**Background**

We make robots for small-part assembly and sell them through dealers, who install and service them. Customers who plug, press and fit small parts want a compact six-axis industrial arm that feels contact, delivered with a force sensor and a two-finger gripper. Our controller, with its servo drives, stands apart. We machine, paint, assemble and test in house. Regular suppliers cast, forge, mould, extrude, weld, cut sheet, cut gears and build electronics.

**Goals**

- Reach 710 mm from the base axis to the wrist centre.
- Carry 8 kg, tooling included, centred up to 60 mm ahead of the tool flange and 40 mm off its axis. Hold it when power fails.
- Speeds of at least 280°/s at base and shoulder, 400°/s at elbow, forearm roll and wrist bend, and 600°/s at the tool.
- Repeat within ±0.03 mm.
- Turn ±200° at the base. With the tool lines fitted, bend the wrist ±100° and turn the tool ±150°.
- Measure 100 N along the tool and 50 N across it at the fingertips, resolving 0.1 N.
- Grip parts up to 8 mm wide and 300 g.
- Let a dealer change any motor with hand tools while the arm stays on its bench.

**Constraints**

- 1,500 arms a year, at a factory cost of about €9,000 each without the controller.
- At most 55 kg, and 280 mm wide with the arm pointing ahead, because arms stand in rows.
- Customers' benches have four M8 or M12 threads on a 160 mm square. Cables leave at the rear.
- Tool flange to ISO 9409-1-31.5-4-M5.
- Bring 15 user wires, Ethernet and two air lines to the forearm. The cell supplies air at 5 bar through 6 mm tube.
- Dry indoor cells at 5 to 40 °C, IP40, 20,000 running hours.
- ISO 10218-1 applies to the arm with its controller.

---

**What each joint must hold**

I number the joints J1 to J6 from the base. The wrist centre lies 80 mm behind the flange, so the load's lever on the wrist is √(140² + 40²) = 146 mm. J4 and J5 each need 8 × 9.81 × 0.146 = 11.5 N m, about 12 with the wrist's weight. J6 needs 3.1 N m.

I estimate the elbow at 4.5 kg, the forearm at 3.2, the wrist at 1.3 and the upper arm at 9. The load's lever on J3 is 457 mm, which gives 36 N m, or about 47 with the links. Stretched out, J2 carries about 111 N m. J1 lifts nothing but swings about 9 kg m², of which the load makes 8 × 0.857² = 5.9.

**Six axes inside 280 mm**

The shoulder stands 100 mm ahead of J1, the upper arm is 300 mm long, and the wrist lies 310 mm out and 30 mm above the elbow axis. Reach is 100 + 300 + √(310² + 30²) = 711 mm.

A J2 motor in line with its reducer would be the simplest drive. The reducer's face stands 74 mm from the centre and the motor is 140 mm long, so that side alone would reach 214 mm. I lay the motor across the turret instead, between the cheeks, and drive the reducer by a belt in the right cheek. Over the covers the turret is 244 mm wide.

**A way through for the cables**

A one-sided shoulder would save a casting, but J2's reducer has a solid shaft and the harness would have to hang outside. I close shoulder and elbow as forks. Reducers sit on the right; on the left, hollow trunnions carry support bearings and pass the harness through openings of 76 and 58 mm. J1 and J4 have hollow reducers with cable sleeves inside, of 38 and 23.5 mm bore.

The harness uses fine wires, miniature screened pairs and 4 mm air tube, which bears 500° of twist a metre. The 6 mm supply is therefore reduced at the rear plate. With ties set at mid-travel, J1's 530 mm loop sees 240/0.53 = 453°/m.

**Backlash, speed and torque**

A planetary gearbox with 3 arcminutes of play would move the flange 0.69 mm at 791 mm. That rules it out against ±0.03 mm, so every joint gets a strain-wave reducer with its own crossed roller bearing.

Motors near 6,000 rpm are too fast for the large reducers on grease. Belt stages bring J1, J2 and J3 down to 2,810, 4,480 and 3,830 rpm, against 4,000, 4,800 and 5,600 allowed.

- J1: 1,000 W, rated 220 N m. That gives 220/9 = 24 rad/s² before the motor's own inertia, so 280°/s takes 0.2 s.
- J2: 750 W, 153 N m against 111.
- J3: 400 W, 51 N m against 47, the thinnest margin.
- J4 and J5: 100 W each, 17 and 16.6 N m against 12.
- J6: 100 W, 9.4 N m against 3.1.

All six joints have spring-applied brakes. Those of J2 and J3 are built into the motors and must hold 111/(1.25 × 81) = 1.1 N m and 47/(1.57 × 51) = 0.6 N m.

**Keeping motors out of the wrist**

A J6 motor inside the wrist would need no bevel gears. It is 68 mm long, and only 49 mm lie between the J5 axis and the J6 reducer. Both wrist motors therefore lie crosswise in the forearm, one above the other. One belt drives J5. The other turns a cross shaft on the J5 axis, and mitre gears take its motion to J6. The controller must correct J6 whenever J5 moves.

**Feeling contact**

A strain-gauge sensor measures by flexing, which costs stiffness at the tool. I clamp four quartz shear packages between posts instead. A 50 N side push at the fingertips acts 147 mm from the quartz and puts 7.35/0.051 = 144 N on each of two packages. At 4 pC/N into 2.2 nF, the converter's 1.2 V covers 660 N. Quartz loses its charge, so the sensor is zeroed before each contact.

A bought pneumatic gripper opens 10 mm and presses with 42 N a jaw, on rubber pads.

**Castings, plates and mouldings for the price**

Milling the base from solid would start with a 43 kg block (319 × 200 × 248 mm), most of it chips. The €9,000 aim decides for gravity castings in A356, mostly with walls of 4.5 to 6 mm, milled where other parts seat. Iron would weigh 2.7 times as much at the same walls. On J1, J2 and J3 the input shaft's bearing bore is cut in one set-up with the reducer's pilot, which keeps them in line.

Motor plates are laser-cut steel with slots for belt tension. J4's is aluminium, to lead heat into the elbow. Input shafts are C45 with ground seats. The moulded covers are flame-retardant ABS. One turret cover fits both sides, and so does one forearm cover, which saves two moulds. J4, J5 and J6 use the same type of motor and brake.

**Stops and the bench**

J2 and J3 meet urethane bumpers half a degree past their ranges. The foot has 13.5 mm holes for M12; M8 screws go on hardened washers. At 25 kN a screw, friction holds 4 × 25,000 × 0.15 × 0.113 = 1,700 N m, against J1's peak of 660.

**Assembly and service**

The arm is built from the base upward. The shoulder and elbow forks are closed by their left cheeks after the next link is in. The wrist is built aside and slid into the forearm. The harness is made and tested on the bench, then threaded through the open rear, top and underside. Motors come out with their plates, behind covers held by ordinary screws.

**Check against the brief**

Three changes are still missing from the model and hold up its release: a 40 mm rim on the tool flange, a J3 stop that halts the elbow at full load and speed, and a wider loop for the tool lines.

- Reach: met, 711 mm against 710.
- Payload: met for static torque at every joint but J3, on estimated link masses. J3 has only 8% in hand, so its torque at full load, standing and at speed, is to be tested.
- Holding without power: to be tested; the J2 and J3 brake ratings need the motor supplier's confirmation.
- Speeds: met, at 331, 332, 450, 450, 450 and 720°/s, where 280, 280, 400, 400, 400 and 600 are asked.
- Repeatability: to be tested.
- Travel: met. J1 turns ±240° and needs ±200°. With the tool lines on, J5 is limited to ±120° and J6 to ±180°, beyond the brief's ±100° and ±150°; the lines' life over that travel is to be tested.
- Force range and 0.1 N resolution: to be tested.
- Gripping: width met at 10 mm for 8 mm parts; holding 300 g to be tested.
- Motor changes: access is provided, to be tried by a dealer. The brakes of J2 to J6 leave with their motors, so every dealer gets a service prop, which must carry the arm and its tool first. The prop is still to be designed. The J1 and J4 belts encircle the harness, which must be drawn out to change them.
- Mass: met, 49.9 kg with tooling, of 55 allowed.
- Width: met, 244 mm of 280.
- Bench, rear exit and user lines: met, with the foot's holes on a 160 mm square and air continuing in 4 mm tube. The gripper uses both air lines.
- Flange: missed at the rim. The screw circle, threads, dowel and 20 mm recess are right, but the rim is 61 mm across instead of the standard's 40, so tools that centre on the rim do not fit. It must get a 40 mm rim in front of its screws, notched to let them in; the length this adds, at the cost of J3's margin, is to be worked out.
- IP40 and temperature: to be tested.
- 20,000 hours: to be tested. I estimate 24,000 for J1's most loaded input bearing. The wave generators' bearings may wear out sooner, J3's above all, as it works near its rated torque; their life over a typical cycle is to be worked out before release.
- ISO 10218-1: missed at J3, whose hard stop is too weak, as shown below; J2's stop is to be tested at full load and speed, and the rest is to be assessed with the controller. Only J2 and J3 have hard stops, so the other joints rely on its limits. J1's limit must be safety-rated, because a hard stop would have to be carried along, as J1 turns through 480°. Whether J1's encoder suffices for that is part of the assessment.
- Cost and 1,500 arms a year: not shown; suppliers' prices and our own hours per arm are still to be gathered. Castings, shared mouldings and shared motors serve it.

Weak spots that compactness brings:

- At the ends of travel, J2 and J3 loops of 220 and 255 mm would twist 507 and 516°/m, just past the tube's 500. The loops are therefore 240 and 280 mm long, which gives at most 470°/m and allows for ties set a few degrees off. Whether they lie free under the covers is to be tried.
- The outside tool lines bend to an estimated 12 to 18 mm radius with the wrist folded back, tighter than usual. Their loop must be lengthened or led wider, to the radius that cable and tubes are rated for in constant flexing.
- J3's bumper absorbs only an estimated 7 J, so a harder blow means a new bumper, screw and stop. At 450°/s the load alone brings ½ × 8 × 0.457² × 7.85² = 51 J, so these parts must be made strong enough to halt the elbow at full load and speed, and tested. The bumper's travel, and the room for it in the elbow, are to be worked out. J2's stop meets a harder blow: at 332°/s, with the arm stretched out, the load alone brings ½ × 8 × 0.757² × 5.79² = 77 J. Whether its bumpers, screws and dowels bear that is to be worked out and tested.

design.py (build123d, millimetres) builds the pieces and their assembly, and ends with product, the parts list, where each made piece names the folder of its shop programs. Its other words: bodies: what moves as one, the first standing still; joins: how the copies of a body hold; joints: a tree, each at 0 in the pose drawn; stops: copies that meet at the end of a range; couples: gears, screws, belts and cables; order: each copy with the way it comes from, and how far; show: about six seconds of the product at work; stands: false if it is held, hung or bolted down; mounted: what a wall, door or bench holds; part_of: the larger machine; yearly: how many are made in a year; spec: the ratings, loads, sizes and flows of such a product; drives: what moves each axis; tools: tool points with their payload; harnesses: wires and cables with their ends, holds and runs, cut to length; tolerances: datums, sizes and fits that matter, by piece. Part 1 of 6:

FILE: design.py
"""Compact six-axis arm, 710 mm reach and 8 kg payload, with a quartz force sensor and a two-finger gripper.

The arm points along -x. Belts and reducers of J2 and J3 are on its right (+y), the harness climbs its left.
Each link is built round its own joint, with the upper arm upright and the forearm level.
"""

from contextlib import contextmanager
from functools import cache
from itertools import pairwise
from math import acos, atan2, cos, degrees, dist, hypot, pi, radians, sin, tan
from typing import NamedTuple

from build123d import *


# Axes
SHOULDER_X, SHOULDER_Z = -100, 472
ARM_LENGTH = 300
ELBOW_RISE = 30
WRIST_X = -310
FLANGE_REACH = 80
FOREARM_DIP = 14.5
RANGES = {"J1": (-240, 240), "J2": (-158, 65), "J3": (-61, 202), "J4": (-200, 200), "J5": (-135, 135), "J6": (-360, 360)}

# Base
FOOT_HALF, FOOT_BOLTS, FOOT_SEAT, FOOT_DATUM = 97, 80, 16, -100
COLUMN_R, COLUMN_TOP = 92, 248
BOX_HALF, BOX_REAR, BOX_BOTTOM, BOX_STEP, BOX_TOP = 86, 219, 8, 118, 233
PAD_Y, PAD_HOLES, PAD_WIDTH = 94, [(-32, 150), (48, 150)], 22
GREASE_X, GREASE_Y, GREASE_Z = -6, 92.5, 186
J1_DECK, J1_LEDGE, J1_MOTOR_X, J1_BELT = 206, 144, 160, 165

# Turret
TURRET_FOOT, TURRET_RIM, TURRET_FLOOR = 251, 380, 265
LOBE_R, LOBE_PITCH, LOBE_SLANT, LOBE_WAIST = 75, 150, 34.5, 64
LOBE = (SHOULDER_X + LOBE_PITCH * sin(radians(LOBE_SLANT)), SHOULDER_Z - LOBE_PITCH * cos(radians(LOBE_SLANT)))
TURRET_INNER, TURRET_SEAM, TURRET_OUTER = 72, 100, 122
J2_MOUNT, J2_PLATE, J2_BELT = 74, 84, 105

# Upper arm
ARM_HALF, ARM_SEAM, ARM_OUTER = 70.5, 94, 107
DRUM_R, CROTCH_Z, SCOOP_R, SCOOP_DEPTH = 75.5, 176, 120, 90
CHEEK_R, CHEEK_LOBE = 58, (24, 145, 60)
ARM_SEAMS, SEAM_WIDTH, SEAM_HEIGHT = (-24, 89), 2.2, 0.4  # ridges across the front, where the die's inserts meet
J3_MOUNT, J3_PLATE, J3_BELT, J3_MOTOR = 72.5, 80, 96, (24, 132)

# Elbow
ELBOW_FRONT, ELBOW_REAR, ELBOW_TAIL = -66, 60, 97
ELBOW_HALF, ELBOW_FLAT, BELLY_R, BOSS_R, BOSS_Y = 55, 31, 65, 58.5, 69
ELBOW_TOP, ELBOW_COVER_FOOT, LAMP_AT = 84, -56, (16, 19)
J4_SEAM = -94
J4_MOUNT, J4_PLATE, J4_MOTOR = -64, -24, (-13, -20)

# Forearm and wrist
FORK_INNER, FORK_SEAM, FORK_OUTER, FORK_R = 34.5, 40, 53.5, 46.5
BULGE_Y, BULGE_HALF, BULGE_FRONT, BULGE_REAR = 69, 47.5, -203, -175
WRIST_HALF, NECK_R, NECK_END = 33.5, 34, -76
WRIST_MOTOR_X, WRIST_MOTOR_Z = -184, 20.5
J5_MOUNT, J6_MOUNT = -16, -49

# Force sensor and gripper, down from the tool flange
SENSOR_D, SENSOR_FLANGE_D, SENSOR_LENGTH, ADAPTER = 80, 86, 49, 5
GRIPPER_TOP, BOOT_TOP, BOOT_END, FINGER_TIP = -55, -95, -115, -175
JAW_X, JAW_STROKE, PAD_THICKNESS = 20, 5, 4

# Making
DRAFT = tan(radians(1))
STOCK = 2
COVER_WALL, COVER_FILLET = 2.5, 1.5
SHUT_OFF = tan(radians(3.5))  # where a mould's halves shut on each other
LEAD_IN = 0.5
DOWEL_POSITION = 0.02  # the zone of dowel holes and registers that must go together

X, Y, Z = Vector(1, 0, 0), Vector(0, 1, 0), Vector(0, 0, 1)


# ---------------------------------------------------------------- Sketches and bodies

def polar(r, angle, centre=(0, 0)):
    return centre[0] + r * cos(radians(angle)), centre[1] + r * sin(radians(angle))


def ring(d, count, start=0, centre=(0, 0)):
    return [polar(d / 2, start + 360 * k / count, centre) for k in range(count)]


def grid(us, vs):
    return [(u, v) for u in us for v in vs]


def side(y):
    """The side view (x, z) at y."""
    return Plane.XZ.offset(-y)


def front(x):
    """The end view (y, z) at x."""
    return Plane.YZ.offset(x)


def level(z):
    """The plan (x, y) at z."""
    return Plane.XY.offset(z)


def on(plane, spots):
    return [plane.from_local_coords(spot) for spot in spots]


def oblong(u0, v0, u1, v1, r=0):
    return [(u0, v0, r), (u1, v0, r), (u1, v1, r), (u0, v1, r)]


def paired(corners):
    """A right half, listed upward, with its mirror image."""
    return corners + [(-c[0], *c[1:]) for c in corners[::-1] if c[0]]


def traced(runs):
    """The face inside a chain of corners (one point) and arcs (three points)."""
    with BuildSketch() as sketch:
        with BuildLine():
            for run, following in zip(runs, runs[1:] + runs[:1]):
                if len(run) == 3:
                    ThreePointArc(*run)
                if (Vector(run[-1]) - Vector(following[0])).length > 1e-6:
                    Line(run[-1], following[0])
        make_face()
    return sketch.sketch.face()


def rounded(corners, inset=0):
    """An anticlockwise polygon of (u, v) or (u, v, radius), drawn in by inset."""
    runs = []
    for before, corner, after in zip(corners[-1:] + corners[:-1], corners, corners[1:] + corners[:1]):
        point = Vector(corner[:2])
        back, ahead = (Vector(before[:2]) - point).normalized(), (Vector(after[:2]) - point).normalized()
        half, middle = acos(back.dot(ahead)) / 2, (back + ahead).normalized()
        convex = 1 if ahead.cross(back).Z > 0 else -1
        point += middle * convex * inset / sin(half)
        if len(corner) == 2 or not corner[2]:
            runs.append([point])
            continue
        r = max(corner[2] - convex * inset, 0.5)
        runs.append([point + back * r / tan(half), point + middle * (r / sin(half) - r), point + ahead * r / tan(half)])
    return traced(runs)


def wrapped(circles, inset=0):
    """The outline of a band laid anticlockwise round circles (u, v, r); a negative radius is a hollow."""
    normals = [degrees(atan2(b[1] - a[1], b[0] - a[0]) - acos((a[2] - b[2]) / dist(a[:2], b[:2]))) for a, b in zip(circles, circles[1:] + circles[:1])]
    runs = []
    for (u, v, r), start, end in zip(circles, normals[-1:] + normals[:-1], normals):
        sweep = (end - start) % 360 if r > 0 else -((start - end) % 360)
        runs.append([polar(r - inset, start + sweep * f, (u, v)) for f in (0, 0.5, 1)])
    return traced(runs)


def lofted(plane, layers, ruled=True):
    """A loft through (position, face) layers on parallel planes."""
    with BuildPart() as body:
        loft([plane(at) * face for at, face in layers], ruled=ruled)
    return body.part


def slab(plane, face, start, end):
    with BuildPart() as body:
        extrude(plane(start) * face, amount=abs(end - start), dir=(plane(end).origin - plane(start).origin).normalized())
    return body.part


def drafted(corners, y0, y1, draft=DRAFT):
    """A side view carried from y0 to y1, drawn in on both sides of the parting at y = 0."""
    return lofted(side, [(y, rounded(corners, draft * abs(y))) for y in ([y0, 0, y1] if y0 * y1 < 0 else [y0, y1])])


def turned(profile, at=(0, 0, 0), way=Z):
    """A revolve of (radius, height) or (radius, height, fillet) about an axis."""
    with BuildPart() as body:
        revolve(Plane.XZ * rounded(profile), Axis.Z)
    return Plane(at, z_dir=way).location * body.part


def peg(at, way, r, length, taper=0):
    return turned([(0, 0), (r, 0), (r - taper * length, length), (0, length)], at, way)


def block(x0, x1, y0, y1, z0, z1, r=0):
    with BuildPart() as body:
        with Locations((x0, y0, z0)):
            Box(x1 - x0, y1 - y0, z1 - z0, align=Align.MIN)
        if r:
            fillet(body.edges(), r)
    return body.part


def join(*shapes):
    add(shapes)


def remove(*shapes):
    add(shapes, mode=Mode.SUBTRACT)


def rim(body, axis, at):
    """The edges that lie flat at one position along an axis."""
    k = list(axis.direction).index(1)
    return [e for e in body.edges() if all(abs(list(e @ t)[k] - at) < 0.01 for t in (0, 0.5, 1))]


def crowned(plane, axis, layers, radii):
    """A cover's body: a loft with each crease above its rim rounded."""
    with BuildPart() as body:
        add(lofted(plane, layers))
        for (at, _), r in zip(layers[1:], radii):
            fillet(rim(body, axis, at), r)
    return body.part


def notch(at, way, toward, d, depth):
    """A drafted screw pocket that runs out through the edge of a cover."""
    plane = Plane(at, x_dir=toward, z_dir=way)
    return lofted(plane.offset, [(h, wrapped([(0, 0, d / 2), (24, 0, d / 2)], -2 * DRAFT * h)) for h in (0, depth)])


# ---------------------------------------------------------------- Machined features and screw patterns

PITCH = {3: 0.5, 4: 0.7, 5: 0.8, 6: 1, 8: 1.25, 10: 1, 12: 1.75}  # M10 is the fine thread of lamp and air elbows
TAP_DRILL = {3: 2.5, 4: 3.3, 5: 4.2, 6: 5, 8: 6.8, 10: 9, 12: 10.2}
CLEARANCE = {3: 3.4, 4: 4.5, 5: 5.5, 6: 6.6}
CAP_HEAD = {3: (5.5, 2.5), 4: (7, 3), 5: (8.5, 4), 6: (10, 5), 8: (13, 6)}
WASHER = {4: (4.3, 9, 0.8), 5: (5.3, 10, 1), 6: (6.4, 12, 1.6), 8: (8.4, 23, 4)}  # M8: DIN 6340, hardened
SUNK_HEAD = 2.24
DRILL_POINT = 140


class Drilled(NamedTuple):
    """Holes that open toward way. depth is that of the full diameter."""
    points: list
    way: Vector
    d: float
    depth: float
    tap: int = 0
    thread: float = 0
    sink: float = 0
    flat: bool = False
    ream: bool = False

    def tools(self):
        r, top = self.d / 2, max(self.tap, self.d) / 2
        mouth = [(top, top - self.sink / 2), (self.sink / 2 + 0.5, 0.5)] if self.sink else [(top, 0.5)]
        if self.ream:
            foot = [(r - 0.1, -self.depth - 1), (r - 0.1, -self.depth), (r, -self.depth)]
        else:
            foot = [(r, -self.depth)] + ([(r, -self.thread), (top, -self.thread)] if self.tap else [])
        tip = foot[0][1] - (0 if self.flat else foot[0][0] / tan(radians(DRILL_POINT / 2)))
        tool = turned([(0, tip), *foot, *mouth, (0, 0.5)])
        return [Plane(point, z_dir=self.way).location * tool for point in self.points]


class Bored(NamedTuple):
    """A round seat or spot face, cut from the cored diameter out to d, or round an island. A fit has a lead-in."""
    at: tuple
    way: Vector
    d: float
    depth: float
    cored: float = 0
    island: float = 0
    fit: bool = False

    def tools(self):
        r, hub = self.d / 2, self.island / 2 or max(self.cored / 2 - 20, 0)
        outer = [(r, -LEAD_IN), (r + LEAD_IN, 0)] if self.fit and not self.island else [(r, 0)]
        inner = [(hub - LEAD_IN, 0), (hub, -LEAD_IN)] if self.fit and self.island else [(hub, 0)]
        return [turned([(hub, -self.depth), (r, -self.depth), *outer, *inner], self.at, self.way)]


class Grooved(NamedTuple):
    """A retaining ring's groove in a bore; at is its inner wall."""
    at: tuple
    way: Vector
    d: float
    width: float

    def tools(self):
        return [peg(self.at, self.way, self.d / 2, self.width)]


class Milled(NamedTuple):
    """A pocket or face: all of the outline that stands above the floor plane, toward way."""
    floor: Plane
    way: Vector
    outline: Face
    depth: float
    facing: bool = False

    def tools(self):
        return [Solid.extrude(self.floor * self.outline, self.way * self.depth)]


class Chamfered(NamedTuple):
    """A lead-in on the straight edge between a face toward way and a wall toward out; at is the edge's middle."""
    at: Vector
    way: Vector
    out: Vector
    length: float
    size: float

    def tools(self):
        section = Plane(self.at, x_dir=self.out, z_dir=self.out.cross(self.way))
        return [slab(section.offset, rounded([(0, -self.size), (0, 0), (-self.size, 0)]), -self.length / 2, self.length / 2)]


def faced(floor, way, *limits, depth=STOCK + 1):
    return Milled(floor, way, rounded(oblong(*limits)), depth, True)


def threaded(points, way, size, length, through=False):
    thread = length + (2 if through else 1.5) * PITCH[size]
    return Drilled(points, way, TAP_DRILL[size], thread + 2 * PITCH[size], size, thread)


def dowelled(points, way, d, depth):
    return Drilled(points, way, d, depth, sink=d + 0.6, ream=True)


def gate_relief(gate, way, out):
    """A shallow scallop in a seam's edge, which clears the stub of the cover's gate"""
    d, reach, depth = 32, 1.8, 0.6
    return Bored(Vector(gate) + out * (d / 2 - reach), way, d, depth)


class Screws(NamedTuple):
    """Screws whose heads lie at points, toward way, and clamp grip."""
    points: list
    way: Vector
    size: int
    length: int
    grip: float
    head: str = "Cap"
    washer: bool = False

    @property
    def lift(self):
        return WASHER[self.size][2] if self.washer else 0

    def below(self, depth):
        return [Vector(point) - self.way * depth for point in self.points]

    def clear(self, depth=0, skip=0):
        sink = SUNK_HEAD * self.size if self.head == "Countersunk" and not skip else 0
        return Drilled(self.below(skip), self.way, CLEARANCE[self.size], (depth or self.grip) + 0.5, sink=sink)

    def clear_from_behind(self):
        return Drilled(self.below(self.grip), -self.way, CLEARANCE[self.size], self.grip + STOCK + 0.5)

    def spot(self, depth, d=0):
        return Drilled(self.below(-depth), self.way, d or (WASHER[self.size][1] if self.washer else CAP_HEAD[self.size][0]) + 1, depth, flat=True)

    def tapped(self, through=0):
        return threaded(self.below(self.grip), self.way, self.size, through or self.length - self.grip - self.lift, bool(through))

    def tapped_from_behind(self, wall):
        return threaded(self.below(self.grip + wall), -self.way, self.size, wall, True)

    def moved(self, place):
        return self._replace(points=[(place * Pos(point)).position for point in self.points], way=(place * Pos(self.way)).position - place.position)


def earth_screw(at, way):
    """It holds a link's bonding ring and nothing else, on a face that is masked from the paint"""
    return Screws([Vector(at)], way, 4, 8, 0, washer=True)


def machine(cuts):
    """Faces and pockets, then bores and their grooves, then holes and chamfers."""
    for kind in (Milled, Bored, Grooved, Drilled, Chamfered):
        if tools := [tool for cut in cuts if isinstance(cut, kind) for tool in cut.tools()]:
            add(tools, mode=Mode.SUBTRACT)


def frame(at, x, z):
    return Plane(at, x_dir=x, z_dir=z).location


# ---------------------------------------------------------------- Drive trains
# Bearings, seals and belts are stock sizes. Motors and reducers have stock frames, with shaft ends, hubs and tapped holes made to order.

PRESS, LIGHT_PRESS, SLIP, FLAT = 0.01, 0.008, 0.02, 0.5
PILOT = 0.02  # H7 seats over 100, which are circle-milled to size
FLOAT, SEAL_LAND, WAVE_WASHER = 0.3, 0.05, 1.2  # end play of a floating bearing; a seal's land under the bearing's bore; fitted height
CHEEK_SHOULDER = 0.8  # from a cheek's inner face to its support bearing
PITCH_LINE, BELT_BACK = {5: 0.57, 3: 0.38}, {5: 1.7, 3: 1.2}  # by pitch: HTD 5M and 3M
HTD_GROOVE = {5: (2.2, 1.6, 0.48), 3: (1.28, 0.93, 0.28)}  # depth, root radius, tip radius
BELT_WIDTHS = {18: 15, 12: 9, 7: 6}
BEARINGS = {"686": (6, 13, 5), "688": (8, 16, 5), "628": (8, 24, 8), "6902": (15, 28, 7), "6004": (20, 42, 12), "6806": (30, 42, 7),
            "6706": (30, 37, 4), "6707": (35, 44, 5), "6811": (55, 72, 9), "6814": (70, 90, 10), "6818": (90, 115, 13)}
SUPPORT_BEARINGS = ("6806", "6814", "6818")  # these have normal clearance; those of the fast shafts have C3, of which their fits take 0.007 to 0.014


class Pulley(NamedTuple):
    teeth: int
    pitch: float
    width: float
    bore: float
    screw: tuple
    flange: float = 0

    @property
    def r(self):
        return round(self.pitch * self.teeth / 2 / pi - PITCH_LINE[self.pitch], 2)

    @property
    def rim(self):
        return round(self.r + 0.6 * self.pitch, 1)


class Reducer(NamedTuple):
    """A strain-wave unit: its flexspline and the outer ring of its crossed roller bearing stand on z = 0."""
    d: float
    ring: float
    width: float
    spline_d: float
    wave_d: float
    wave_width: float
    bore: float
    bolt: int
    outer: list
    inner: list
    hub_d: float = 0
    set_screw: tuple = ()

    def outer_screws(self, length):
        return Screws(on(level(self.ring), self.outer), Z, self.bolt, length, self.ring)

    def inner_screws(self, length, grip, **kind):
        return Screws(on(level(self.width + grip), self.inner), Z, self.bolt, length, grip, **kind)

    @property
    def o_rings(self):
        return self.spline_d + 7, self.wave_d + 4


class Input(NamedTuple):
    """A reducer's input shaft, in the reducer's frame: bearings on seats, retaining ring and seal in one bore that opens at mouth.

    A hollow shaft runs on through the output, in a second seal: outlet is its bore, outside, width and outer face.
    """
    reducer: Reducer
    bearing: str
    seats: tuple
    seal: float
    mouth: float
    belt: float
    pulley: Pulley
    hollow: float = 0
    outlet: tuple = ()
    shoulder: float = 4

    @property
    def groove(self):
        return self.seats[-1] + BEARINGS[self.bearing][2]

    @property
    def inlet(self):
        return *BEARINGS[self.bearing][:2], self.seal

    @property
    def rear(self):
        return self.seats[0] - self.shoulder


class Motor(NamedTuple):
    """An AC servo motor: flange on z = 0, shaft up, sockets toward +x. Flying leads leave there toward the rear."""
    side: float
    length: float
    pilot: float
    circle: float
    bolt: int
    shaft: float
    reach: float
    encoder: float
    brake: float = 0
    leads: bool = False

    @property
    def holes(self):
        return ring(self.circle, 4, 45)

    def socket(self, which):
        z = {"encoder": self.encoder / 2, "brake": self.encoder + self.brake / 2, "power": self.encoder + self.brake + 10}[which]
        return Vector(self.side / 2, 0, z - self.length)

    def outlet(self, which):
        return self.socket(which) + Vector(2.5, {"encoder": -9, "brake": -3, "power": 3}[which], -4)


COLLAR, WAVE_HUB, O_RING = 2, 7, 1
GROOVE_WIDTH, GROOVE_DEPTH = 1, 0.7
SIZE_40 = Reducer(170, 33, 51, 135, 100, 20, 52, 6, ring(158, 12, 15), ring(122, 15), 66, (4, 6))
SIZE_32 = Reducer(142, 27, 42, 110, 80, 16, 17, 5, ring(132, 12, LOBE_SLANT + 15), ring(100, 16, 11.25), 34, (4, 8))
SIZE_25 = Reducer(110, 22, 34, 85, 62, 13, 14, 4, ring(102, 12, 24), ring(77, 16, 11.25), 27, (4, 6))
SIZE_20 = Reducer(90, 20.5, 29, 70, 50, 10, 32, 3, ring(84, 12, 15), ring(62, 16, 11.25), 41, (3, 4))
SIZE_17 = Reducer(80, 13, 18.5, 60, 42, 8, 8, 3, ring(74, 8, 22.5), ring(54, 12, 15))
J6_UNIT = Reducer(62, 20, 24.5, 48, 40, 7, 8, 3, ring(55, 6), ring(41, 8, 22.5))

# At full speed the wave generators of J1, J2 and J3 make 2810, 4480 and 3830 rpm; on grease they bear 4000, 4800 and 5600.
J1_DRIVER, LARGE_DRIVER = Pulley(30, 5, 18, 19, (5, 10), 1), Pulley(36, 5, 18, 19, (5, 10), 1)
J3_DRIVER, SMALL_DRIVER = Pulley(28, 5, 12, 14, (5, 10), 1), Pulley(30, 3, 7, 8, (3, 6), 0.5)
J1_PULLEY, J2_PULLEY, J3_PULLEY = Pulley(60, 5, 18, 52, (6, 6)), Pulley(45, 5, 18, 17, (6, 6)), Pulley(44, 5, 12, 14, (5, 10))
J4_PULLEY, WRIST_PULLEY = Pulley(48, 3, 7, 32, (3, 4)), Pulley(30, 3, 7, 8, (3, 6))
SMALL_BELT, SMALL_PLATE, SMALL_BRAKE = 7, 2.5, 12.5  # heights above a 100 W motor's flange

# The bearing next to the pulley carries 1.8 times the belt's pull at J1 (24000 h) and 1.35 times at J4, whose second bearing is in the output flange.
J1_INPUT = Input(SIZE_40, "6811", (-26, -1), 7, 16, J1_BELT - J1_DECK, J1_PULLEY, 44, (50, 58, 4, 64))
J2_INPUT = Input(SIZE_32, "6004", (-15, -1), 6, 18, J2_MOUNT - J2_BELT, J2_PULLEY)
J3_INPUT = Input(SIZE_25, "6902", (-13, 0), 6, 14, J3_MOUNT - J3_BELT, J3_PULLEY, shoulder=3)
J4_INPUT = Input(SIZE_20, "6707", (-17,), 4, 0, J4_MOUNT - J4_PLATE + SMALL_BELT, J4_PULLEY, 27, (30, 37, 4, 46), 3)
J4_FAR_BEARING, J4_FAR_SEAT = "6706", (37.7, 41.7)  # its outer ring floats between a lip of the flange and the seal

MOTOR_1000 = Motor(80, 124, 70, 90, 5, 19, 58, 20)
MOTOR_750 = Motor(80, 140, 70, 90, 5, 19, 32, 20, 30)
MOTOR_400 = Motor(60, 126, 50, 70, 4, 14, 23, 20, 32, True)
MOTOR_100 = Motor(40, 68, 30, 46, 3, 8, 22, 16)

# Where reducers and motors stand, each in the frame of the link that carries it
J1_AT, J2_AT = Pos(0, 0, J1_DECK), frame((SHOULDER_X, J2_MOUNT, SHOULDER_Z), X, -Y)
J3_AT, J4_AT = frame((0, J3_MOUNT, ARM_LENGTH), X, -Y), frame((J4_MOUNT, 0, ELBOW_RISE), Z, -X)
J5_AT, J6_AT = frame((0, J5_MOUNT, 0), X, -Y), frame((0, 0, J6_MOUNT), X, -Z)
J1_MOTOR_AT, J2_MOTOR_AT = frame((J1_MOTOR_X, 0, J1_LEDGE), -X, Z), frame((LOBE[0], J2_PLATE, LOBE[1]), X, Y)
J3_MOTOR_AT, J4_PLATE_AT = frame((J3_MOTOR[0], J3_PLATE, J3_MOTOR[1]), -Z, Y), frame((J4_PLATE, *J4_MOTOR), Z, -X)
J4_MOTOR_TURN = -8  # keeps the spacers of its brake off the belt
J4_MOTOR_AT = J4_PLATE_AT * Rot(0, 0, J4_MOTOR_TURN)
J6_MOTOR_AT = frame((WRIST_MOTOR_X, FORK_SEAM, WRIST_MOTOR_Z), X, Y)
OTHER_SIDE = Rot(180, 0, 0)
J5_MOTOR_AT = OTHER_SIDE * J6_MOTOR_AT

# Each link's frame in the one before it
TO_ARM, TO_ELBOW, TO_FOREARM, TO_WRIST = Pos(SHOULDER_X, 0, SHOULDER_Z), Pos(0, 0, ARM_LENGTH), Pos(0, 0, ELBOW_RISE), Pos(WRIST_X, 0, 0)


def axial(place, z, d, depth, **how):
    """A seat on the axis of a frame, open toward its +z."""
    return Bored((place * Pos(0, 0, z)).position, Plane(place).z_dir, d, depth, **how)


def reducer_seat(place, unit, depth, boss):
    """The floor round the input's boss, and the pilot, which is cut in one set-up with the bearings' bore."""
    return [axial(place, depth, unit.d - 1, depth, island=boss), axial(place, depth, unit.d + PILOT, depth, cored=unit.d - 1, fit=True)]


def ring_groove(place, z, bore):
    return Grooved((place * Pos(0, 0, z)).position, Plane(place).z_dir, bore + 2 * GROOVE_DEPTH, GROOVE_WIDTH)


def input_bore(place, stage):
    outer = BEARINGS[stage.bearing][1]
    cored = outer - 2 * STOCK - 4
    return [axial(place, stage.mouth + STOCK, outer + 18, STOCK, cored=cored), axial(place, stage.mouth, outer - LIGHT_PRESS, stage.mouth - stage.seats[0], cored=cored, fit=True),
            axial(place, stage.seats[0], outer - 4, stage.shoulder + 2, cored=cored), ring_groove(place, stage.groove, outer)]


def motor_screws(motor, plate, length):
    return Screws(on(level(plate), motor.holes), Z, motor.bolt, length, plate)


# ---------------------------------------------------------------- Outer bodies of the castings, with their stock

@cache
def base_outer():
    with BuildPart() as box:
        outline = [(0, BOX_BOTTOM - 1.5), (BOX_REAR + 3, BOX_BOTTOM - 1.5), (BOX_REAR + 3, BOX_TOP + 3.5), (BOX_STEP + 3, BOX_TOP + 3.5), (BOX_STEP, 246.5), (0, 248.5)]
        add(lofted(side, [(y, rounded(outline, inset)) for y, inset in ((-BOX_HALF, 3), (1.5 - BOX_HALF, 1.5), (0, 0), (BOX_HALF - 1.5, 1.5), (BOX_HALF, 3))]))
        rows = ((63, 102, 78, 0), (65, 110, 85, 0), (69, 115, 94, 0), (82.5, 119, 120, 4), (85, 122, 127, 5), (86.5, 128, 134, 5))
        for s in (1, -1):  # hollows for the key at the rear bolts, blended into floor and side
            remove(lofted(side, [(s * y, rounded([(-20, -20), (x, -20), (x, z, 10), (-20, z + rise)])) for y, x, z, rise in rows]))
    with BuildPart() as foot:
        h = FOOT_HALF
        add(slab(level, rounded([(-h, -h, 12), (h, -h, 12), (h + 2, 0), (h, h, 12), (54, h), (50, h + 3), (-50, h + 3), (-54, h), (-h, h, 12), (-h - 1, 52),
                                 (FOOT_DATUM - 1.5, 47), (FOOT_DATUM - 2.5, 0), (FOOT_DATUM - 1.5, -47), (-h - 1, -52)]), -STOCK, 30))
        add(turned([(0, -5), (140, -5), (140, 17.5), (0, 24)]), mode=Mode.INTERSECT)
    with BuildPart() as body:
        add(turned([(0, 0), (96, 0), (96, 19), (90, 20.4, 5), (COLUMN_R, 172), (COLUMN_R, COLUMN_TOP + STOCK), (0, COLUMN_TOP + STOCK)]))
        join(foot.part, box.part)
        pad = [(*hole, PAD_WIDTH / 2) for hole in PAD_HOLES]
        for s in (1, -1):
            add(lofted(side, [(s * 72, wrapped(pad, -2.5)), (s * (PAD_Y + STOCK), wrapped(pad))]))
        inlet = oblong(GREASE_X - 18, GREASE_Z - 18, GREASE_X + 18, GREASE_Z + 18, 5)
        add(lofted(side, [(86, rounded(inlet, -2)), (GREASE_Y + STOCK, rounded(inlet))]))
    return body.part


def lobes(inset=0):
    """A turret cheek: two lobes and a waist."""
    top, hollow = (SHOULDER_X, SHOULDER_Z), 100
    middle = ((top[0] + LOBE[0]) / 2, (top[1] + LOBE[1]) / 2)
    waist = [(*polar(LOBE_WAIST + hollow, LOBE_SLANT + turn, middle), -hollow) for turn in (180, 0)]
    return wrapped([(*top, LOBE_R), waist[0], (*LOBE, LOBE_R), waist[1]], inset)


def turret_plan(nose, tail, wall, inset=0, narrower=0):
    """The turret's middle from above."""
    half, corner = TURRET_INNER - 0.5 - narrower, 3 + wall
    return rounded([(nose + 4, -half, corner), (tail - 20, -half, 8), (tail, -30, 30), (tail, 30, 30), (tail - 20, half, 8), (nose + 4, half, corner), (nose, 0, 500)], wall + inset)


@cache
def turret_outer():
    def section(bulge, tail):
        return rounded([(-10, 279 - bulge / 3), (tail, 279 - bulge / 3), (tail, TURRET_RIM), (-72 - bulge, TURRET_RIM), (-86 - bulge, 362, 50), (-90 - bulge, 336, 16), (-78, 314)])

    with BuildPart() as body:
        add(lofted(side, [(y, section(bulge, tail)) for y, bulge, tail in ((-TURRET_INNER - STOCK, 0, 74), (-30, 3.5, 95), (0, 4.5, 96), (30, 3.5, 95), (TURRET_INNER, 0, 75))]))
        add(turned([(0, -TURRET_INNER - STOCK), (LOBE_R - 0.5, -TURRET_INNER - STOCK), (LOBE_R + 0.8, 0), (LOBE_R - 0.5, 75), (0, 75)], (LOBE[0], 0, LOBE[1]), Y) & block(-120, 120, -90, 90, 250, 350))
        add(turned([(0, TURRET_FOOT - STOCK), (COLUMN_R, TURRET_FOOT - STOCK), (COLUMN_R - 2, 312, 60), (84, 334), (0, 334)]))
        add(lofted(side, [(TURRET_INNER, lobes(-0.4)), (TURRET_SEAM + STOCK, lobes(0.1))]))
        add(lofted(level, [(TURRET_FOOT - STOCK, rounded([(-96, -11), (-84, -22), (-84, 22), (-96, 11)])), (268, rounded([(-96, -11), (-84, -22), (-84, 22), (-96, 11)])),
                           (302, rounded([(-87, -20), (-80, -26), (-80, 26), (-87, 20)]))]))  # zero mark
        remove(peg((LOBE[0], -TURRET_INNER - STOCK, LOBE[1]), -Y, LOBE_R - 1, 30, -DRAFT))  # cradle of the left cheek
    return body.part


@cache
def turret_cheek_outer():
    with BuildPart() as body:
        add(lofted(side, [(STOCK - TURRET_INNER, lobes(0.4)), (-TURRET_SEAM - STOCK, lobes(-0.2))]))
        remove(lofted(side, [(-60, rounded(oblong(-160, 340, -101, 391, 3))), (-89, rounded(oblong(-160, 340, -103, 388, 3)))]))  # clears the upper arm when it hangs forward
    return body.part


def cheek(inset=0, waist=0):
    """An upper arm cheek, hollow on its front edge."""
    x, z, _ = CHEEK_LOBE
    middle, slant = (x / 2, (z + ARM_LENGTH) / 2), degrees(atan2(x, ARM_LENGTH - z))
    return wrapped([(0, ARM_LENGTH, CHEEK_R), (*polar(255 - waist, 180 + slant, middle), -200), CHEEK_LOBE], inset)


def arm_middle(inset, left, right):
    """Drum, neck and crotch; the front and back swell toward the middle."""
    def section(y):
        swell, lean = 4 * (1 - (y / ARM_HALF) ** 2), DRAFT * (ARM_HALF - abs(y))
        return wrapped([(0, 0, DRUM_R), (45 + swell, CROTCH_Z - 36, 36), (14 - swell, CROTCH_Z - 52, 52), (-122 - swell, 104, -80)], inset - lean)

    with BuildPart() as body:
        for end in (left, right):
            add(lofted(side, [(y, section(y)) for y in (0, end / 2, end)], ruled=False))
    return body.part


def arm_scoop(grow=0):
    """Room for the forearm when J3 folds right down."""
    folded = Pos(0, 0, ARM_LENGTH) * Rot(0, RANGES["J3"][0], 0)
    return folded * peg((-60, 0, ELBOW_RISE + SCOOP_R - SCOOP_DEPTH), -X, SCOOP_R + grow, 175)


def hood_scoop(grow=0):
    """Room for the forearm to roll, with its covers and socket hood, when J3 has turned right over and crushed its bumper"""
    folded = Pos(0, 0, ARM_LENGTH) * Rot(0, RANGES["J3"][1] + 4, 0)
    return folded * peg((-70, 0, ELBOW_RISE), -X, 63 + grow, 95, -0.16)


@cache
def arm_outer():
    with BuildPart() as body:
        add(arm_middle(0, -ARM_HALF - STOCK, ARM_HALF))
        proud = arm_middle(-SEAM_HEIGHT, -ARM_HALF - STOCK, ARM_HALF)
        join(*[proud & drafted(oblong(-90, z - SEAM_WIDTH / 2, 0, z + SEAM_WIDTH / 2), -80, 80, 0.6 * DRAFT) for z in ARM_SEAMS])
        remove(arm_scoop(), hood_scoop())
        add(lofted(side, [(ARM_HALF, cheek(0, 5)), (82, cheek(-0.3)), (ARM_SEAM + STOCK, cheek(0.1))]))
    return body.part


@cache
def arm_cheek_outer():
    return lofted(side, [(STOCK - ARM_HALF, cheek(0.5, 5)), (-82, cheek(0.2)), (-ARM_SEAM - STOCK, cheek(-0.1))])


def octagon(centre=0, drop=0):
    """The section of elbow and J4 housing about the J4 line."""
    h, f = ELBOW_HALF, ELBOW_FLAT
    return paired([(f + 4, centre - h, 12), (h, centre - f - 4, 12), (h, centre + f + 2 - drop, 6), (f + 2, centre + h - 1 - drop, 6), (0, centre + h - 0.3 - drop)])


def elbow_body(inset, start, end):
    with BuildPart() as body:
        add(lofted(front, [(x, rounded(octagon(ELBOW_RISE, drop), inset)) for x, drop in ((start, 0), (36, 0), (end, 1.5))]))
        belly = [(0, 0, BELLY_R), (90, -12, 40)]
        add(lofted(side, [(y, wrapped(belly, inset + edge)) for y, edge in ((inset - 53, 4), (inset - 48, 0), (0, -1), (48 - inset, 0), (53 - inset, 4))]) & block(start, end, -60, 60, -80, 10))
    return body.part


@cache
def elbow_outer():
    with BuildPart() as body:
        add(elbow_body(0, ELBOW_FRONT - STOCK, ELBOW_REAR + STOCK))
        for way in (Y, -Y):
            add(turned([(0, 40), (BOSS_R + 3, 40), (BOSS_R + 3, 54), (BOSS_R + 0.3, 57, 4), (BOSS_R, BOSS_Y + STOCK), (0, BOSS_Y + STOCK)], way=way))
    return body.part


def fork_outline(rear, tip, end=J4_SEAM + 1):
    return traced([[polar(tip, a, (WRIST_X, 0)) for a in (90, 180, 270)], [(-232, -tip)], [(-195, -rear)], [(end, -rear)], [(end, rear)], [(-195, rear)], [(-232, tip)]])


def wrist_coves(grow=0):
    """Room above and below for the wrist's neck and the force sensor at the ends of J5's range."""
    neck, rim, body, face = NECK_R + 2 + grow, SENSOR_FLANGE_D / 2 + 1 + grow, SENSOR_D / 2 + 1.5 + grow, FLANGE_REACH - grow / 2
    profile = [(0, 0), (neck, 0), (neck, face - 6), (rim, face + 3.5, 2), (rim, face + 16 + grow), (body, face + 24 + grow), (body, 140), (0, 140)]
    return [turned(profile, (WRIST_X, 0, 0), Vector(1, 0, s)) & block(-270, -170, -50, 50, -70, 70) for s in (1, -1)]


@cache
def forearm_outer():
    with BuildPart() as body:
        half = [(FORK_SEAM + STOCK, 45.5, FORK_R - 0.1), (ELBOW_FLAT, ELBOW_HALF, FORK_R + 0.2)]
        add(lofted(side, [(y, fork_outline(rear, tip)) for y, rear, tip in half + [(0, ELBOW_HALF + 0.7, FORK_R + 0.9)] + [(-y, a, b) for y, a, b in half[::-1]]]))
        remove(slab(level, rounded(oblong(-400, STOCK - FORK_INNER, -250, FORK_INNER - STOCK, 9)), -60, 60))
        remove(*wrist_coves())
    return body.part


@cache
def wrist_outer():
    with BuildPart() as body:
        h = WRIST_HALF + STOCK
        add(turned([(0, -h), (FORK_R - 0.3, -h), (FORK_R + 0.3, 0), (FORK_R, 10, 4), (37, 22, 4), (36, h), (0, h)], way=Y))
        add(turned([(0, NECK_END - STOCK), (NECK_R, NECK_END - STOCK), (NECK_R, -10), (0, -10)]))
        add(lofted(side, [(y, rounded([(x, -41 + abs(y) / 40), (0, -41 + abs(y) / 40), (0, top), (x, top)])) for y, x, top in ((-28, -20, -30), (-11, -44.5, 0), (0, -45, 1), (11, -44.5, 0), (28, -20, -20))]))
    return body.part


# ---------------------------------------------------------------- Outer bodies of the covers; with a wall, the room under them

def turret_cover_body(wall=0):
    ease = 0.45 * wall
    return crowned(side, Axis.Y, [(TURRET_SEAM, lobes(wall)), (113 - ease, lobes(1.5 + wall)), (TURRET_OUTER - wall, lobes(13 + ease))], (6 - wall, 14 - wall))


def turret_cap_body(wall=0):
    def layer(start, end, share, narrower=0):
        z, nose, tail, inset = (a + share * (b - a) for a, b in zip(start, end))
        return z, turret_plan(nose, tail, wall, inset, narrower)

    ease = 0.5 * wall
    foot, crease, brow, top = rows = (TURRET_RIM, -76 + ease, 95, 0), (394 - ease, -57 + ease, 92, 0.6), (402 - wall, -32, 76, 1), (405 - wall, -12, 52, 1.3)
    if not wall:
        return lofted(level, [layer(row, row, 0) for row in rows])
    # Inside, the crease is blended and the side walls run into the crown on a radius of 3.
    blend, arc = 0.16, [polar(1, a) for a in (0, 25, 50, 75)]
    knee = [layer(crease, foot, blend), layer(crease, [(a + b) / 2 for a, b in zip(foot, brow)], blend / 2), layer(crease, brow, blend)]
    crown = [layer(brow, top, v / arc[-1][1], 3 * (1 - u)) for u, v in arc]
    with BuildPart() as room:
        join(lofted(level, [layer(foot, foot, 0), knee[0]]), lofted(level, knee, ruled=False), lofted(level, [knee[-1], crown[0]]), lofted(level, crown, ruled=False))
    return room.part


def arm_cover_body(wall=0):
    ease = 0.45 * wall
    return crowned(side, Axis.Y, [(ARM_SEAM, cheek(wall)), (102 - ease, cheek(0.6 + wall)), (ARM_OUTER - wall, cheek(6 + ease))], (5 - wall, 8 - wall))


def elbow_cover_body(wall=0):
    def section(top, bottom, half):
        return rounded(paired([(half - 8, bottom, 6), (half - 2, bottom + 8, 6), (half, top - 26, 6), (half - 22, top, 6)]), wall * 1.1)

    crease, tail = 81 - wall / 3, ELBOW_TAIL - wall
    with BuildPart() as body:
        add(lofted(front, [(ELBOW_REAR, section(82.5, ELBOW_COVER_FOOT, ELBOW_HALF)), (crease, section(78, -52, 54)), (tail, section(60, -38, 48))]))
        if wall:
            fillet(rim(body, Axis.X, tail), COVER_FILLET)
            fillet(rim(body, Axis.X, crease), COVER_FILLET)
    return body.part


def forearm_cover_body(wall=0):
    def corners(height, crease, shoulder, edge):
        ease = 0.4 * wall
        return [(FORK_SEAM, wall - edge), (shoulder - ease, wall + 0.3 - edge, 3 - wall / 4), (height - wall, ease - crease, 4 - wall / 2)]

    def section(*sizes):
        return rounded(corners(*sizes) + [(c[0], -c[1], *c[2:]) for c in corners(*sizes)[::-1]])

    slim, full, rear = (FORK_OUTER, 41, 48, FORK_R), (BULGE_Y, 36, 47, BULGE_HALF), J4_SEAM - 1.5 - wall
    with BuildPart() as body:
        add(lofted(front, [(BULGE_FRONT, section(*full)), (BULGE_REAR, section(*full)), (rear, section(ELBOW_HALF + 1, ELBOW_FLAT, 42.5, BULGE_HALF))]))
        add(lofted(front, [(-262, section(*slim)), (-242, section(55, 40.5, 48, FORK_R)), (-222, section(60.5, 38.5, 47.5, 47)), (BULGE_FRONT, section(*full))], ruled=False))
        add(slab(front, section(*slim), WRIST_X, -262))
        revolve(front(WRIST_X) * rounded(corners(*slim) + [(FORK_OUTER - wall, 0), (FORK_SEAM, 0)]), Axis((WRIST_X, 0, 0), Y), 180)
        remove(slab(level, rounded([(rear, FORK_SEAM - 2), (rear + 5, FORK_SEAM - 2), (rear + 5, BULGE_Y), (rear - SHUT_OFF * (BULGE_Y - FORK_SEAM + 2), BULGE_Y)]), -50, 50))
        if wall:
            fillet([e for e in body.faces().sort_by(Axis.X)[-1].edges() if e.center().Y > FORK_SEAM + 0.1], wall / 2)
    return body.part


# ---------------------------------------------------------------- Base

REAR_PLATE, BOTTOM_PLATE, BOTTOM_RECESS, POST_SHEET, BRACKET_SHEET = 3, 4, 7, 3, 3
REAR_PLATE_AT = frame((BOX_REAR, 0, 120), Y, X)
SERVICE_COVER_AT, BOTTOM_PLATE_AT, GREASE_COVER_AT = Pos(170, 0, BOX_TOP), frame((0, 0, BOTTOM_RECESS), X, -Z), frame((GREASE_X, GREASE_Y, GREASE_Z), X, Y)
REAR_PLATE_SCREWS = Screws(on(level(REAR_PLATE), grid((-76.5, 76.5), (-101, -34, 34, 101)) + [(0, 101), (-26, -101), (26, -101)]), Z, 4, 10, REAR_PLATE, "Button")
SERVICE_COVER_SCREWS = Screws(on(level(1.5), grid((-38, 0, 36), (-75, 75))), Z, 4, 10, 1.5, "Button")
BOTTOM_PLATE_SCREWS = Screws(on(level(BOTTOM_PLATE), ring(138, 4, 45)), Z, 4, 10, BOTTOM_PLATE, "Button")
GREASE_SEAL = 12
GREASE_COVER_SCREWS = Screws(on(level(3), grid((-10.5, 10.5), (-10.5, 10.5))), Z, 3, 8, 3, "Countersunk")
# On their hardened washers the anchors take 25 kN each, and friction holds 1700 N m about J1.
FOOT_SCREWS = Screws(on(level(FOOT_SEAT), grid((-FOOT_BOLTS, FOOT_BOLTS), (-FOOT_BOLTS, FOOT_BOLTS))), Z, 8, 35, FOOT_SEAT, "Anchor", True)  # the holes also take M12
J1_PLATE_SCREWS = Screws(on(level(5), [(15, -53), (-25, -53), (-5, 53)]), Z, 6, 16, 5, washer=True)
J1_RING_SCREWS = SIZE_40.outer_screws(50).moved(J1_AT)
FOOT_DOWELS = on(level(0), [(0, -86), (0, 86)])  # 8 H7, for the bench's locating pins
FOOT_EARTH_SCREW = Screws(on(side(FOOT_HALF - 2.5), [(70, 8)]), Y, 4, 6, 0, "Button")
PAD_THREAD, PAD_BOSS_R, PAD_BOSS_Y = 12, 10, 70  # the pads' holes end blind in bosses
BASE_EARTH_SCREW, BOND_SCREW = (earth_screw((200, y, J1_LEDGE - 8), X) for y in (56, -56))  # for the plate's strap, and for the links' bonding wire
BRIDGE_X, BRIDGE_ENDS = -19, [(0, -58, 13), (0, 58, 13)]
BRIDGE_AT = frame((BRIDGE_X, 0, BOTTOM_RECESS + BOTTOM_PLATE), X, -Z)
BRIDGE_SCREWS = Screws(on(level(BOTTOM_PLATE), [(0, -64.5), (0, 64.5)]), Z, 4, 10, BOTTOM_PLATE, "Countersunk")


@cache
def base_room():
    """Column, rear box and the bay of the J1 reducer"""
    inner = BOX_HALF - 6
    with BuildPart() as box:
        add(block(0, BOX_REAR - 8, -inner, inner, BOX_BOTTOM + 6, BOX_TOP - 8, 3))
        add(block(0, BOX_STEP - 5, -inner, inner, BOX_TOP - 20, BOX_TOP + 6, 3))  # the step behind the column is cored to an even wall
        for s in (1, -1):
            remove(lofted(side, [(s * 57, rounded([(-20, -20), (107, -20), (107, 83, 10), (-20, 83)])), (s * 65, rounded([(-20, -20), (121, -20), (121, 99, 10), (-20, 99)])),
                                 (s * 84, rounded([(-20, -20), (127, -20), (127, 138, 10), (-20, 144)]))]))
            remove(block(128, 200, *sorted((s * 44, s * 90)), J1_LEDGE - 11, J1_LEDGE - 3, 3))
        remove(*[peg(p - Z * 10, Z, 9, 10 + STOCK) for p in J1_PLATE_SCREWS.moved(J1_MOTOR_AT).below(5)])
        remove(peg((0, 0, 182), Z, COLUMN_R - 0.5, 70), peg((0, 0, J1_DECK + J1_INPUT.rear), Z, 44, 10), *[peg(p, -X, 6.5, 15) for p in BASE_EARTH_SCREW.points + BOND_SCREW.points])
    with BuildPart() as room:
        add(turned([(0, -STOCK), (62, -STOCK), (62, 18), (84, 18, 4), (86, 178, 3), (73, 184, 3), (73, J1_DECK - 8, 4), (44, J1_DECK - 8, 4), (44, J1_DECK + J1_INPUT.rear), (32, J1_DECK + J1_INPUT.rear),
                    (32, J1_DECK + 18), (44, J1_DECK + 18), (44, J1_DECK + STOCK), (83, J1_DECK + STOCK), (84, COLUMN_TOP + STOCK), (0, COLUMN_TOP + STOCK)]))
        remove(block(GREASE_X - 6, GREASE_X + 6, 42, 90, GREASE_Z - 6, J1_DECK - 2, 3))  # rib round the grease way
        add(box.part)
        remove(*[peg(p, Y * s, PAD_BOSS_R, 20, -2 * DRAFT) for s in (1, -1) for p in on(side(s * PAD_BOSS_Y), PAD_HOLES)])
        add(slab(front, rounded(oblong(-71, 25, 71, 215, 6)), BOX_REAR - 12, BOX_REAR + 8))
        add(slab(level, rounded(oblong(128, -68, 206, 68, 8)), BOX_TOP - 12, BOX_TOP + 8))
    return room.part

BASE_CUTS = [
    faced(level(0), -Z, -106, -104, 104, 104), Bored((0, 0, 0), -Z, 152, BOTTOM_RECESS, cored=124), BOTTOM_PLATE_SCREWS.moved(BOTTOM_PLATE_AT).tapped(11),
    Drilled(FOOT_SCREWS.below(FOOT_SEAT), -Z, 13.5, 21), dowelled(FOOT_DOWELS, -Z, 8, 10),
    Milled(level(BOTTOM_RECESS + BOTTOM_PLATE), -Z, Pos(BRIDGE_X, 0) * wrapped(BRIDGE_ENDS, -0.3), BOTTOM_PLATE), BRIDGE_SCREWS.moved(BRIDGE_AT).tapped(7),
    Bored((0, 0, COLUMN_TOP + STOCK), Z, 190, STOCK, cored=166), Bored((0, 0, COLUMN_TOP), Z, SIZE_40.d + 2, 36, cored=164),
    *reducer_seat(J1_AT, SIZE_40, 6, 90), *input_bore(J1_AT, J1_INPUT), J1_RING_SCREWS.tapped(),
    Drilled([(GREASE_X, 49, J1_DECK)], Z, 5, J1_DECK - GREASE_Z),
    Drilled(FOOT_SCREWS.below(-6)[:2], Z, 26, 6, flat=True), *[Milled(side(s * 67.5), Y * s, rounded(oblong(63, FOOT_SEAT, 104, FOOT_SEAT + 11, 5.2)), 32) for s in (1, -1)],
    faced(level(BOX_TOP), Z, BOX_STEP + 4, -102, BOX_REAR + 6, 102, depth=4), SERVICE_COVER_SCREWS.moved(SERVICE_COVER_AT).tapped(8),
    Drilled(J1_PLATE_SCREWS.moved(J1_MOTOR_AT).below(5 - STOCK), Z, 20, STOCK, flat=True), J1_PLATE_SCREWS.moved(J1_MOTOR_AT).tapped(15),
    faced(front(BOX_REAR), X, -90, 2, 90, 240, depth=4), REAR_PLATE_SCREWS.moved(REAR_PLATE_AT).tapped(8),
    faced(front(FOOT_DATUM), -X, -56, -4, 56, 26),
    *[cut for s in (1, -1) for cut in (faced(side(s * PAD_Y), Y * s, -48, 136, 64, 164), threaded(on(side(s * PAD_Y), PAD_HOLES), Y * s, 12, PAD_THREAD))],
    FOOT_EARTH_SCREW.spot(2.5, 9), FOOT_EARTH_SCREW.tapped(), BASE_EARTH_SCREW.tapped(), BOND_SCREW.tapped(),
    Milled(front(0.8 - COLUMN_R), -X, rounded(oblong(-26, COLUMN_TOP - 6, 26, COLUMN_TOP + 18, 11)), 1),  # zero mark
    faced(side(GREASE_Y), Y, GREASE_X - 22, GREASE_Z - 20, GREASE_X + 22, GREASE_Z + 22), GREASE_COVER_SCREWS.moved(GREASE_COVER_AT).tapped(),
    Drilled([(GREASE_X, GREASE_Y, GREASE_Z)], Y, 5, 45, tap=6, thread=10), Drilled([(GREASE_X, GREASE_Y, GREASE_Z)], Y, GREASE_SEAL + 2 * O_RING, 0.8, flat=True),
]


def casting(outer, room, cuts):
    with BuildPart() as piece:
        add(outer)
        add(room, mode=Mode.SUBTRACT)
        machine(cuts)
    return piece.part


def make_base():
    return casting(base_outer(), base_room(), BASE_CUTS)


# ---------------------------------------------------------------- Turret

TURRET_WALL = TURRET_INNER - 4.5
LOBE_SCREW_SPOTS = [polar(LOBE_R - 6, LOBE_SLANT + turn, centre) for centre in ((SHOULDER_X, SHOULDER_Z), LOBE) for turn in (0, 180)]
TURRET_COVER_SCREWS = {s: Screws(on(side(s * (TURRET_SEAM + 4)), LOBE_SCREW_SPOTS), Y * s, 4, 10, 4) for s in (1, -1)}
TURRET_CAP_SCREWS = Screws(on(level(TURRET_RIM + 4), [(56, 65), (56, -65), (88, 20), (88, -20)]), Z, 4, 10, 4)
TURRET_SCREWS = SIZE_40.inner_screws(30, 11).moved(J1_AT)
TURRET_CHEEK_SCREWS = Screws(on(side(-TURRET_INNER - 8), [(-72, 340), (-62, 369), (-40, 296), (33, 312), (43, 341), (38, 371)]), -Y, 6, 20, 8, washer=True)
TURRET_DOWELS = on(side(-TURRET_INNER), [(-53, 307), (44, 356)])
TURRET_WINDOW = (-6, 326, 32)
TURRET_POCKET, TURRET_POCKETS = [(-40, 73.5, 2), (40, 73.5, 2), (0, 92, 66)], ((0, 22), (180, 16))  # the skirt is cored from below under each cheek
J2_PLATE_SCREWS = Screws(on(level(4), [(53, 0), (-53, 0), (0, 53)]), Z, 5, 16, 4, washer=True)
J2_RING_SCREWS = SIZE_32.outer_screws(35).moved(J2_AT)
TURRET_JACKS = on(side(-TURRET_INNER), [(-58, 325), (28, 356)])  # threads that push the cheek off its dowels
TURRET_GATES = {s: gate_relief(*on(side(s * TURRET_SEAM), [polar(LOBE_R, a, LOBE)]), Y * s, *on(side(0), [polar(1, a)])) for s, a in ((1, -90), (-1, 2 * LOBE_SLANT - 90))}
TURRET_LUG_HOLE = Vector(66, -TURRET_INNER, 291)
J1_HOLDER_PILOT = 100
# The stops of J2 and J3 are met half a degree past the ranges. The drives' peak torque presses their 60 Shore D urethane with 20 and 16 MPa.
OVERRUN = 0.5
J2_STOP_R, J2_STOP_ANGLE, J2_STOP_HALF, J2_STOP_WIDTH, J2_STOP_HEIGHT = 67.5, LOBE_SLANT - 90, 24, 10, 40
J2_TRACK, J2_TRACK_WIDTH, J2_SEAT_R, J2_SEAT_WIDTH = 40, 11, 68.25, 12.5  # the seats leave the bumpers room to bulge
J2_BUMPER, J2_BUMPER_SWEEP = 7.9, 28
J2_STOP_AT = frame((SHOULDER_X, -TURRET_INNER, SHOULDER_Z), side(0).from_local_coords(polar(1, J2_STOP_ANGLE)), Y)
J2_STOP_SCREWS = Screws(on(level(-8), [polar(J2_STOP_R, a) for a in (-19, 19)]), -Z, 6, 20, 8, washer=True)
J2_STOP_DOWELS = on(level(0), [polar(J2_STOP_R, a) for a in (-7, 7)])
DOWN_LOBES = Vector(sin(radians(LOBE_SLANT)), 0, -cos(radians(LOBE_SLANT)))
J2_GREASE_AT = Vector(SHOULDER_X, J2_PLATE - 2, SHOULDER_Z) + DOWN_LOBES * 42
TURRET_STRIP_AT = frame(Vector(SHOULDER_X, -93, SHOULDER_Z) + DOWN_LOBES * 100, DOWN_LOBES, -Y)
TURRET_GYRO_AT = frame(Vector(SHOULDER_X, -86, SHOULDER_Z) + DOWN_LOBES * 135, DOWN_LOBES, -Y) * Pos(0, 38)
TURRET_EARTH_SCREW = earth_screw((-21, -86, 428), -Y)
STRIP_SCREWS = Screws(on(level(2), [(-7, 17), (7, 17)]), Z, 4, 8, 2)
GYRO_HOLES, BOARD, BOARD_SPACER = [(-16, -12), (-16, 12), (16, 12)], 1.6, 5
GYRO_SCREWS = Screws(on(level(BOARD_SPACER + BOARD), GYRO_HOLES), Z, 3, 12, BOARD_SPACER + BOARD)


def hub(place, stage, r):
    """The cast boss round an input shaft's bearings."""
    return place * peg((0, 0, stage.rear), Z, r, stage.mouth - stage.rear + STOCK)


def hub_core(place, stage):
    return place * peg((0, 0, stage.rear - 2), Z, BEARINGS[stage.bearing][1] / 2 - STOCK - 2, stage.mouth - stage.rear + 2 + 2 * STOCK)


@cache
def turret_blank():
    return turret_outer() + hub(J2_AT, J2_INPUT, 28)


@cache
def turret_room():
    """The motor bay, open above, and the belt room of the right cheek"""
    def section(tail):
        return rounded([(-10, 285), (tail, 285, 4), (tail, TURRET_RIM), (-67, TURRET_RIM), (-81, 360, 45), (-83, 335)])

    cored = J1_HOLDER_PILOT / 2 - STOCK
    with BuildPart() as bay:
        add(lofted(side, [(y, section(tail)) for y, tail in ((-70, 70), (-30, 90), (30, 90), (70, 70))]))
        add(peg((LOBE[0], -72, LOBE[1]), Y, LOBE_R - 5.5, 144) & block(-120, 120, -90, 90, 250, 345))
        add(turned([(0, TURRET_FOOT - STOCK), (cored, TURRET_FOOT - STOCK), (cored, TURRET_FLOOR + STOCK), (66, TURRET_FLOOR + STOCK), (74, TURRET_FOOT + 8),
                    (86, TURRET_FOOT + 8, 4), (84, 310), (76, 332), (0, 332)]))
        add(block(-100, 100, -TURRET_WALL, TURRET_WALL, 240, 400), mode=Mode.INTERSECT)
        remove(*[peg(p, Y, 7.7, 10) for p in TURRET_CHEEK_SCREWS.below(8) + TURRET_DOWELS + [TURRET_LUG_HOLE]])
        remove(*[peg(p, -Z, 6, 18) for p in TURRET_CAP_SCREWS.points])
    with BuildPart() as room:
        add(lofted(side, [(J2_PLATE - 2, lobes(5.3)), (TURRET_SEAM + STOCK, lobes(4.7))]))
        remove(hub(J2_AT, J2_INPUT, 28), *[peg(p, -Y, 6.5, 30) for p in TURRET_COVER_SCREWS[1].points])
        remove(*[peg(p, -Y, 8, 10) for p in J2_PLATE_SCREWS.moved(J2_MOTOR_AT).below(4 - STOCK)])
        join(hub_core(J2_AT, J2_INPUT), J2_MOTOR_AT * slab(level, rounded(oblong(-43, -43, 43, 43, 12)), -22, 3), bay.part)
        add(block(-78, -72, -5, 5, TURRET_RIM - 0.5, TURRET_RIM))  # clears the stub of the cap's gate
        add(peg((TURRET_WINDOW[0], -60, TURRET_WINDOW[1]), -Y, TURRET_WINDOW[2], TURRET_INNER + STOCK - 60))
        for turn, depth in TURRET_POCKETS:
            add(Rot(0, 0, turn) * lofted(level, [(TURRET_FOOT - STOCK, rounded(TURRET_POCKET)), (TURRET_FOOT + depth, rounded(TURRET_POCKET, 2 * DRAFT * depth))]))
    return room.part
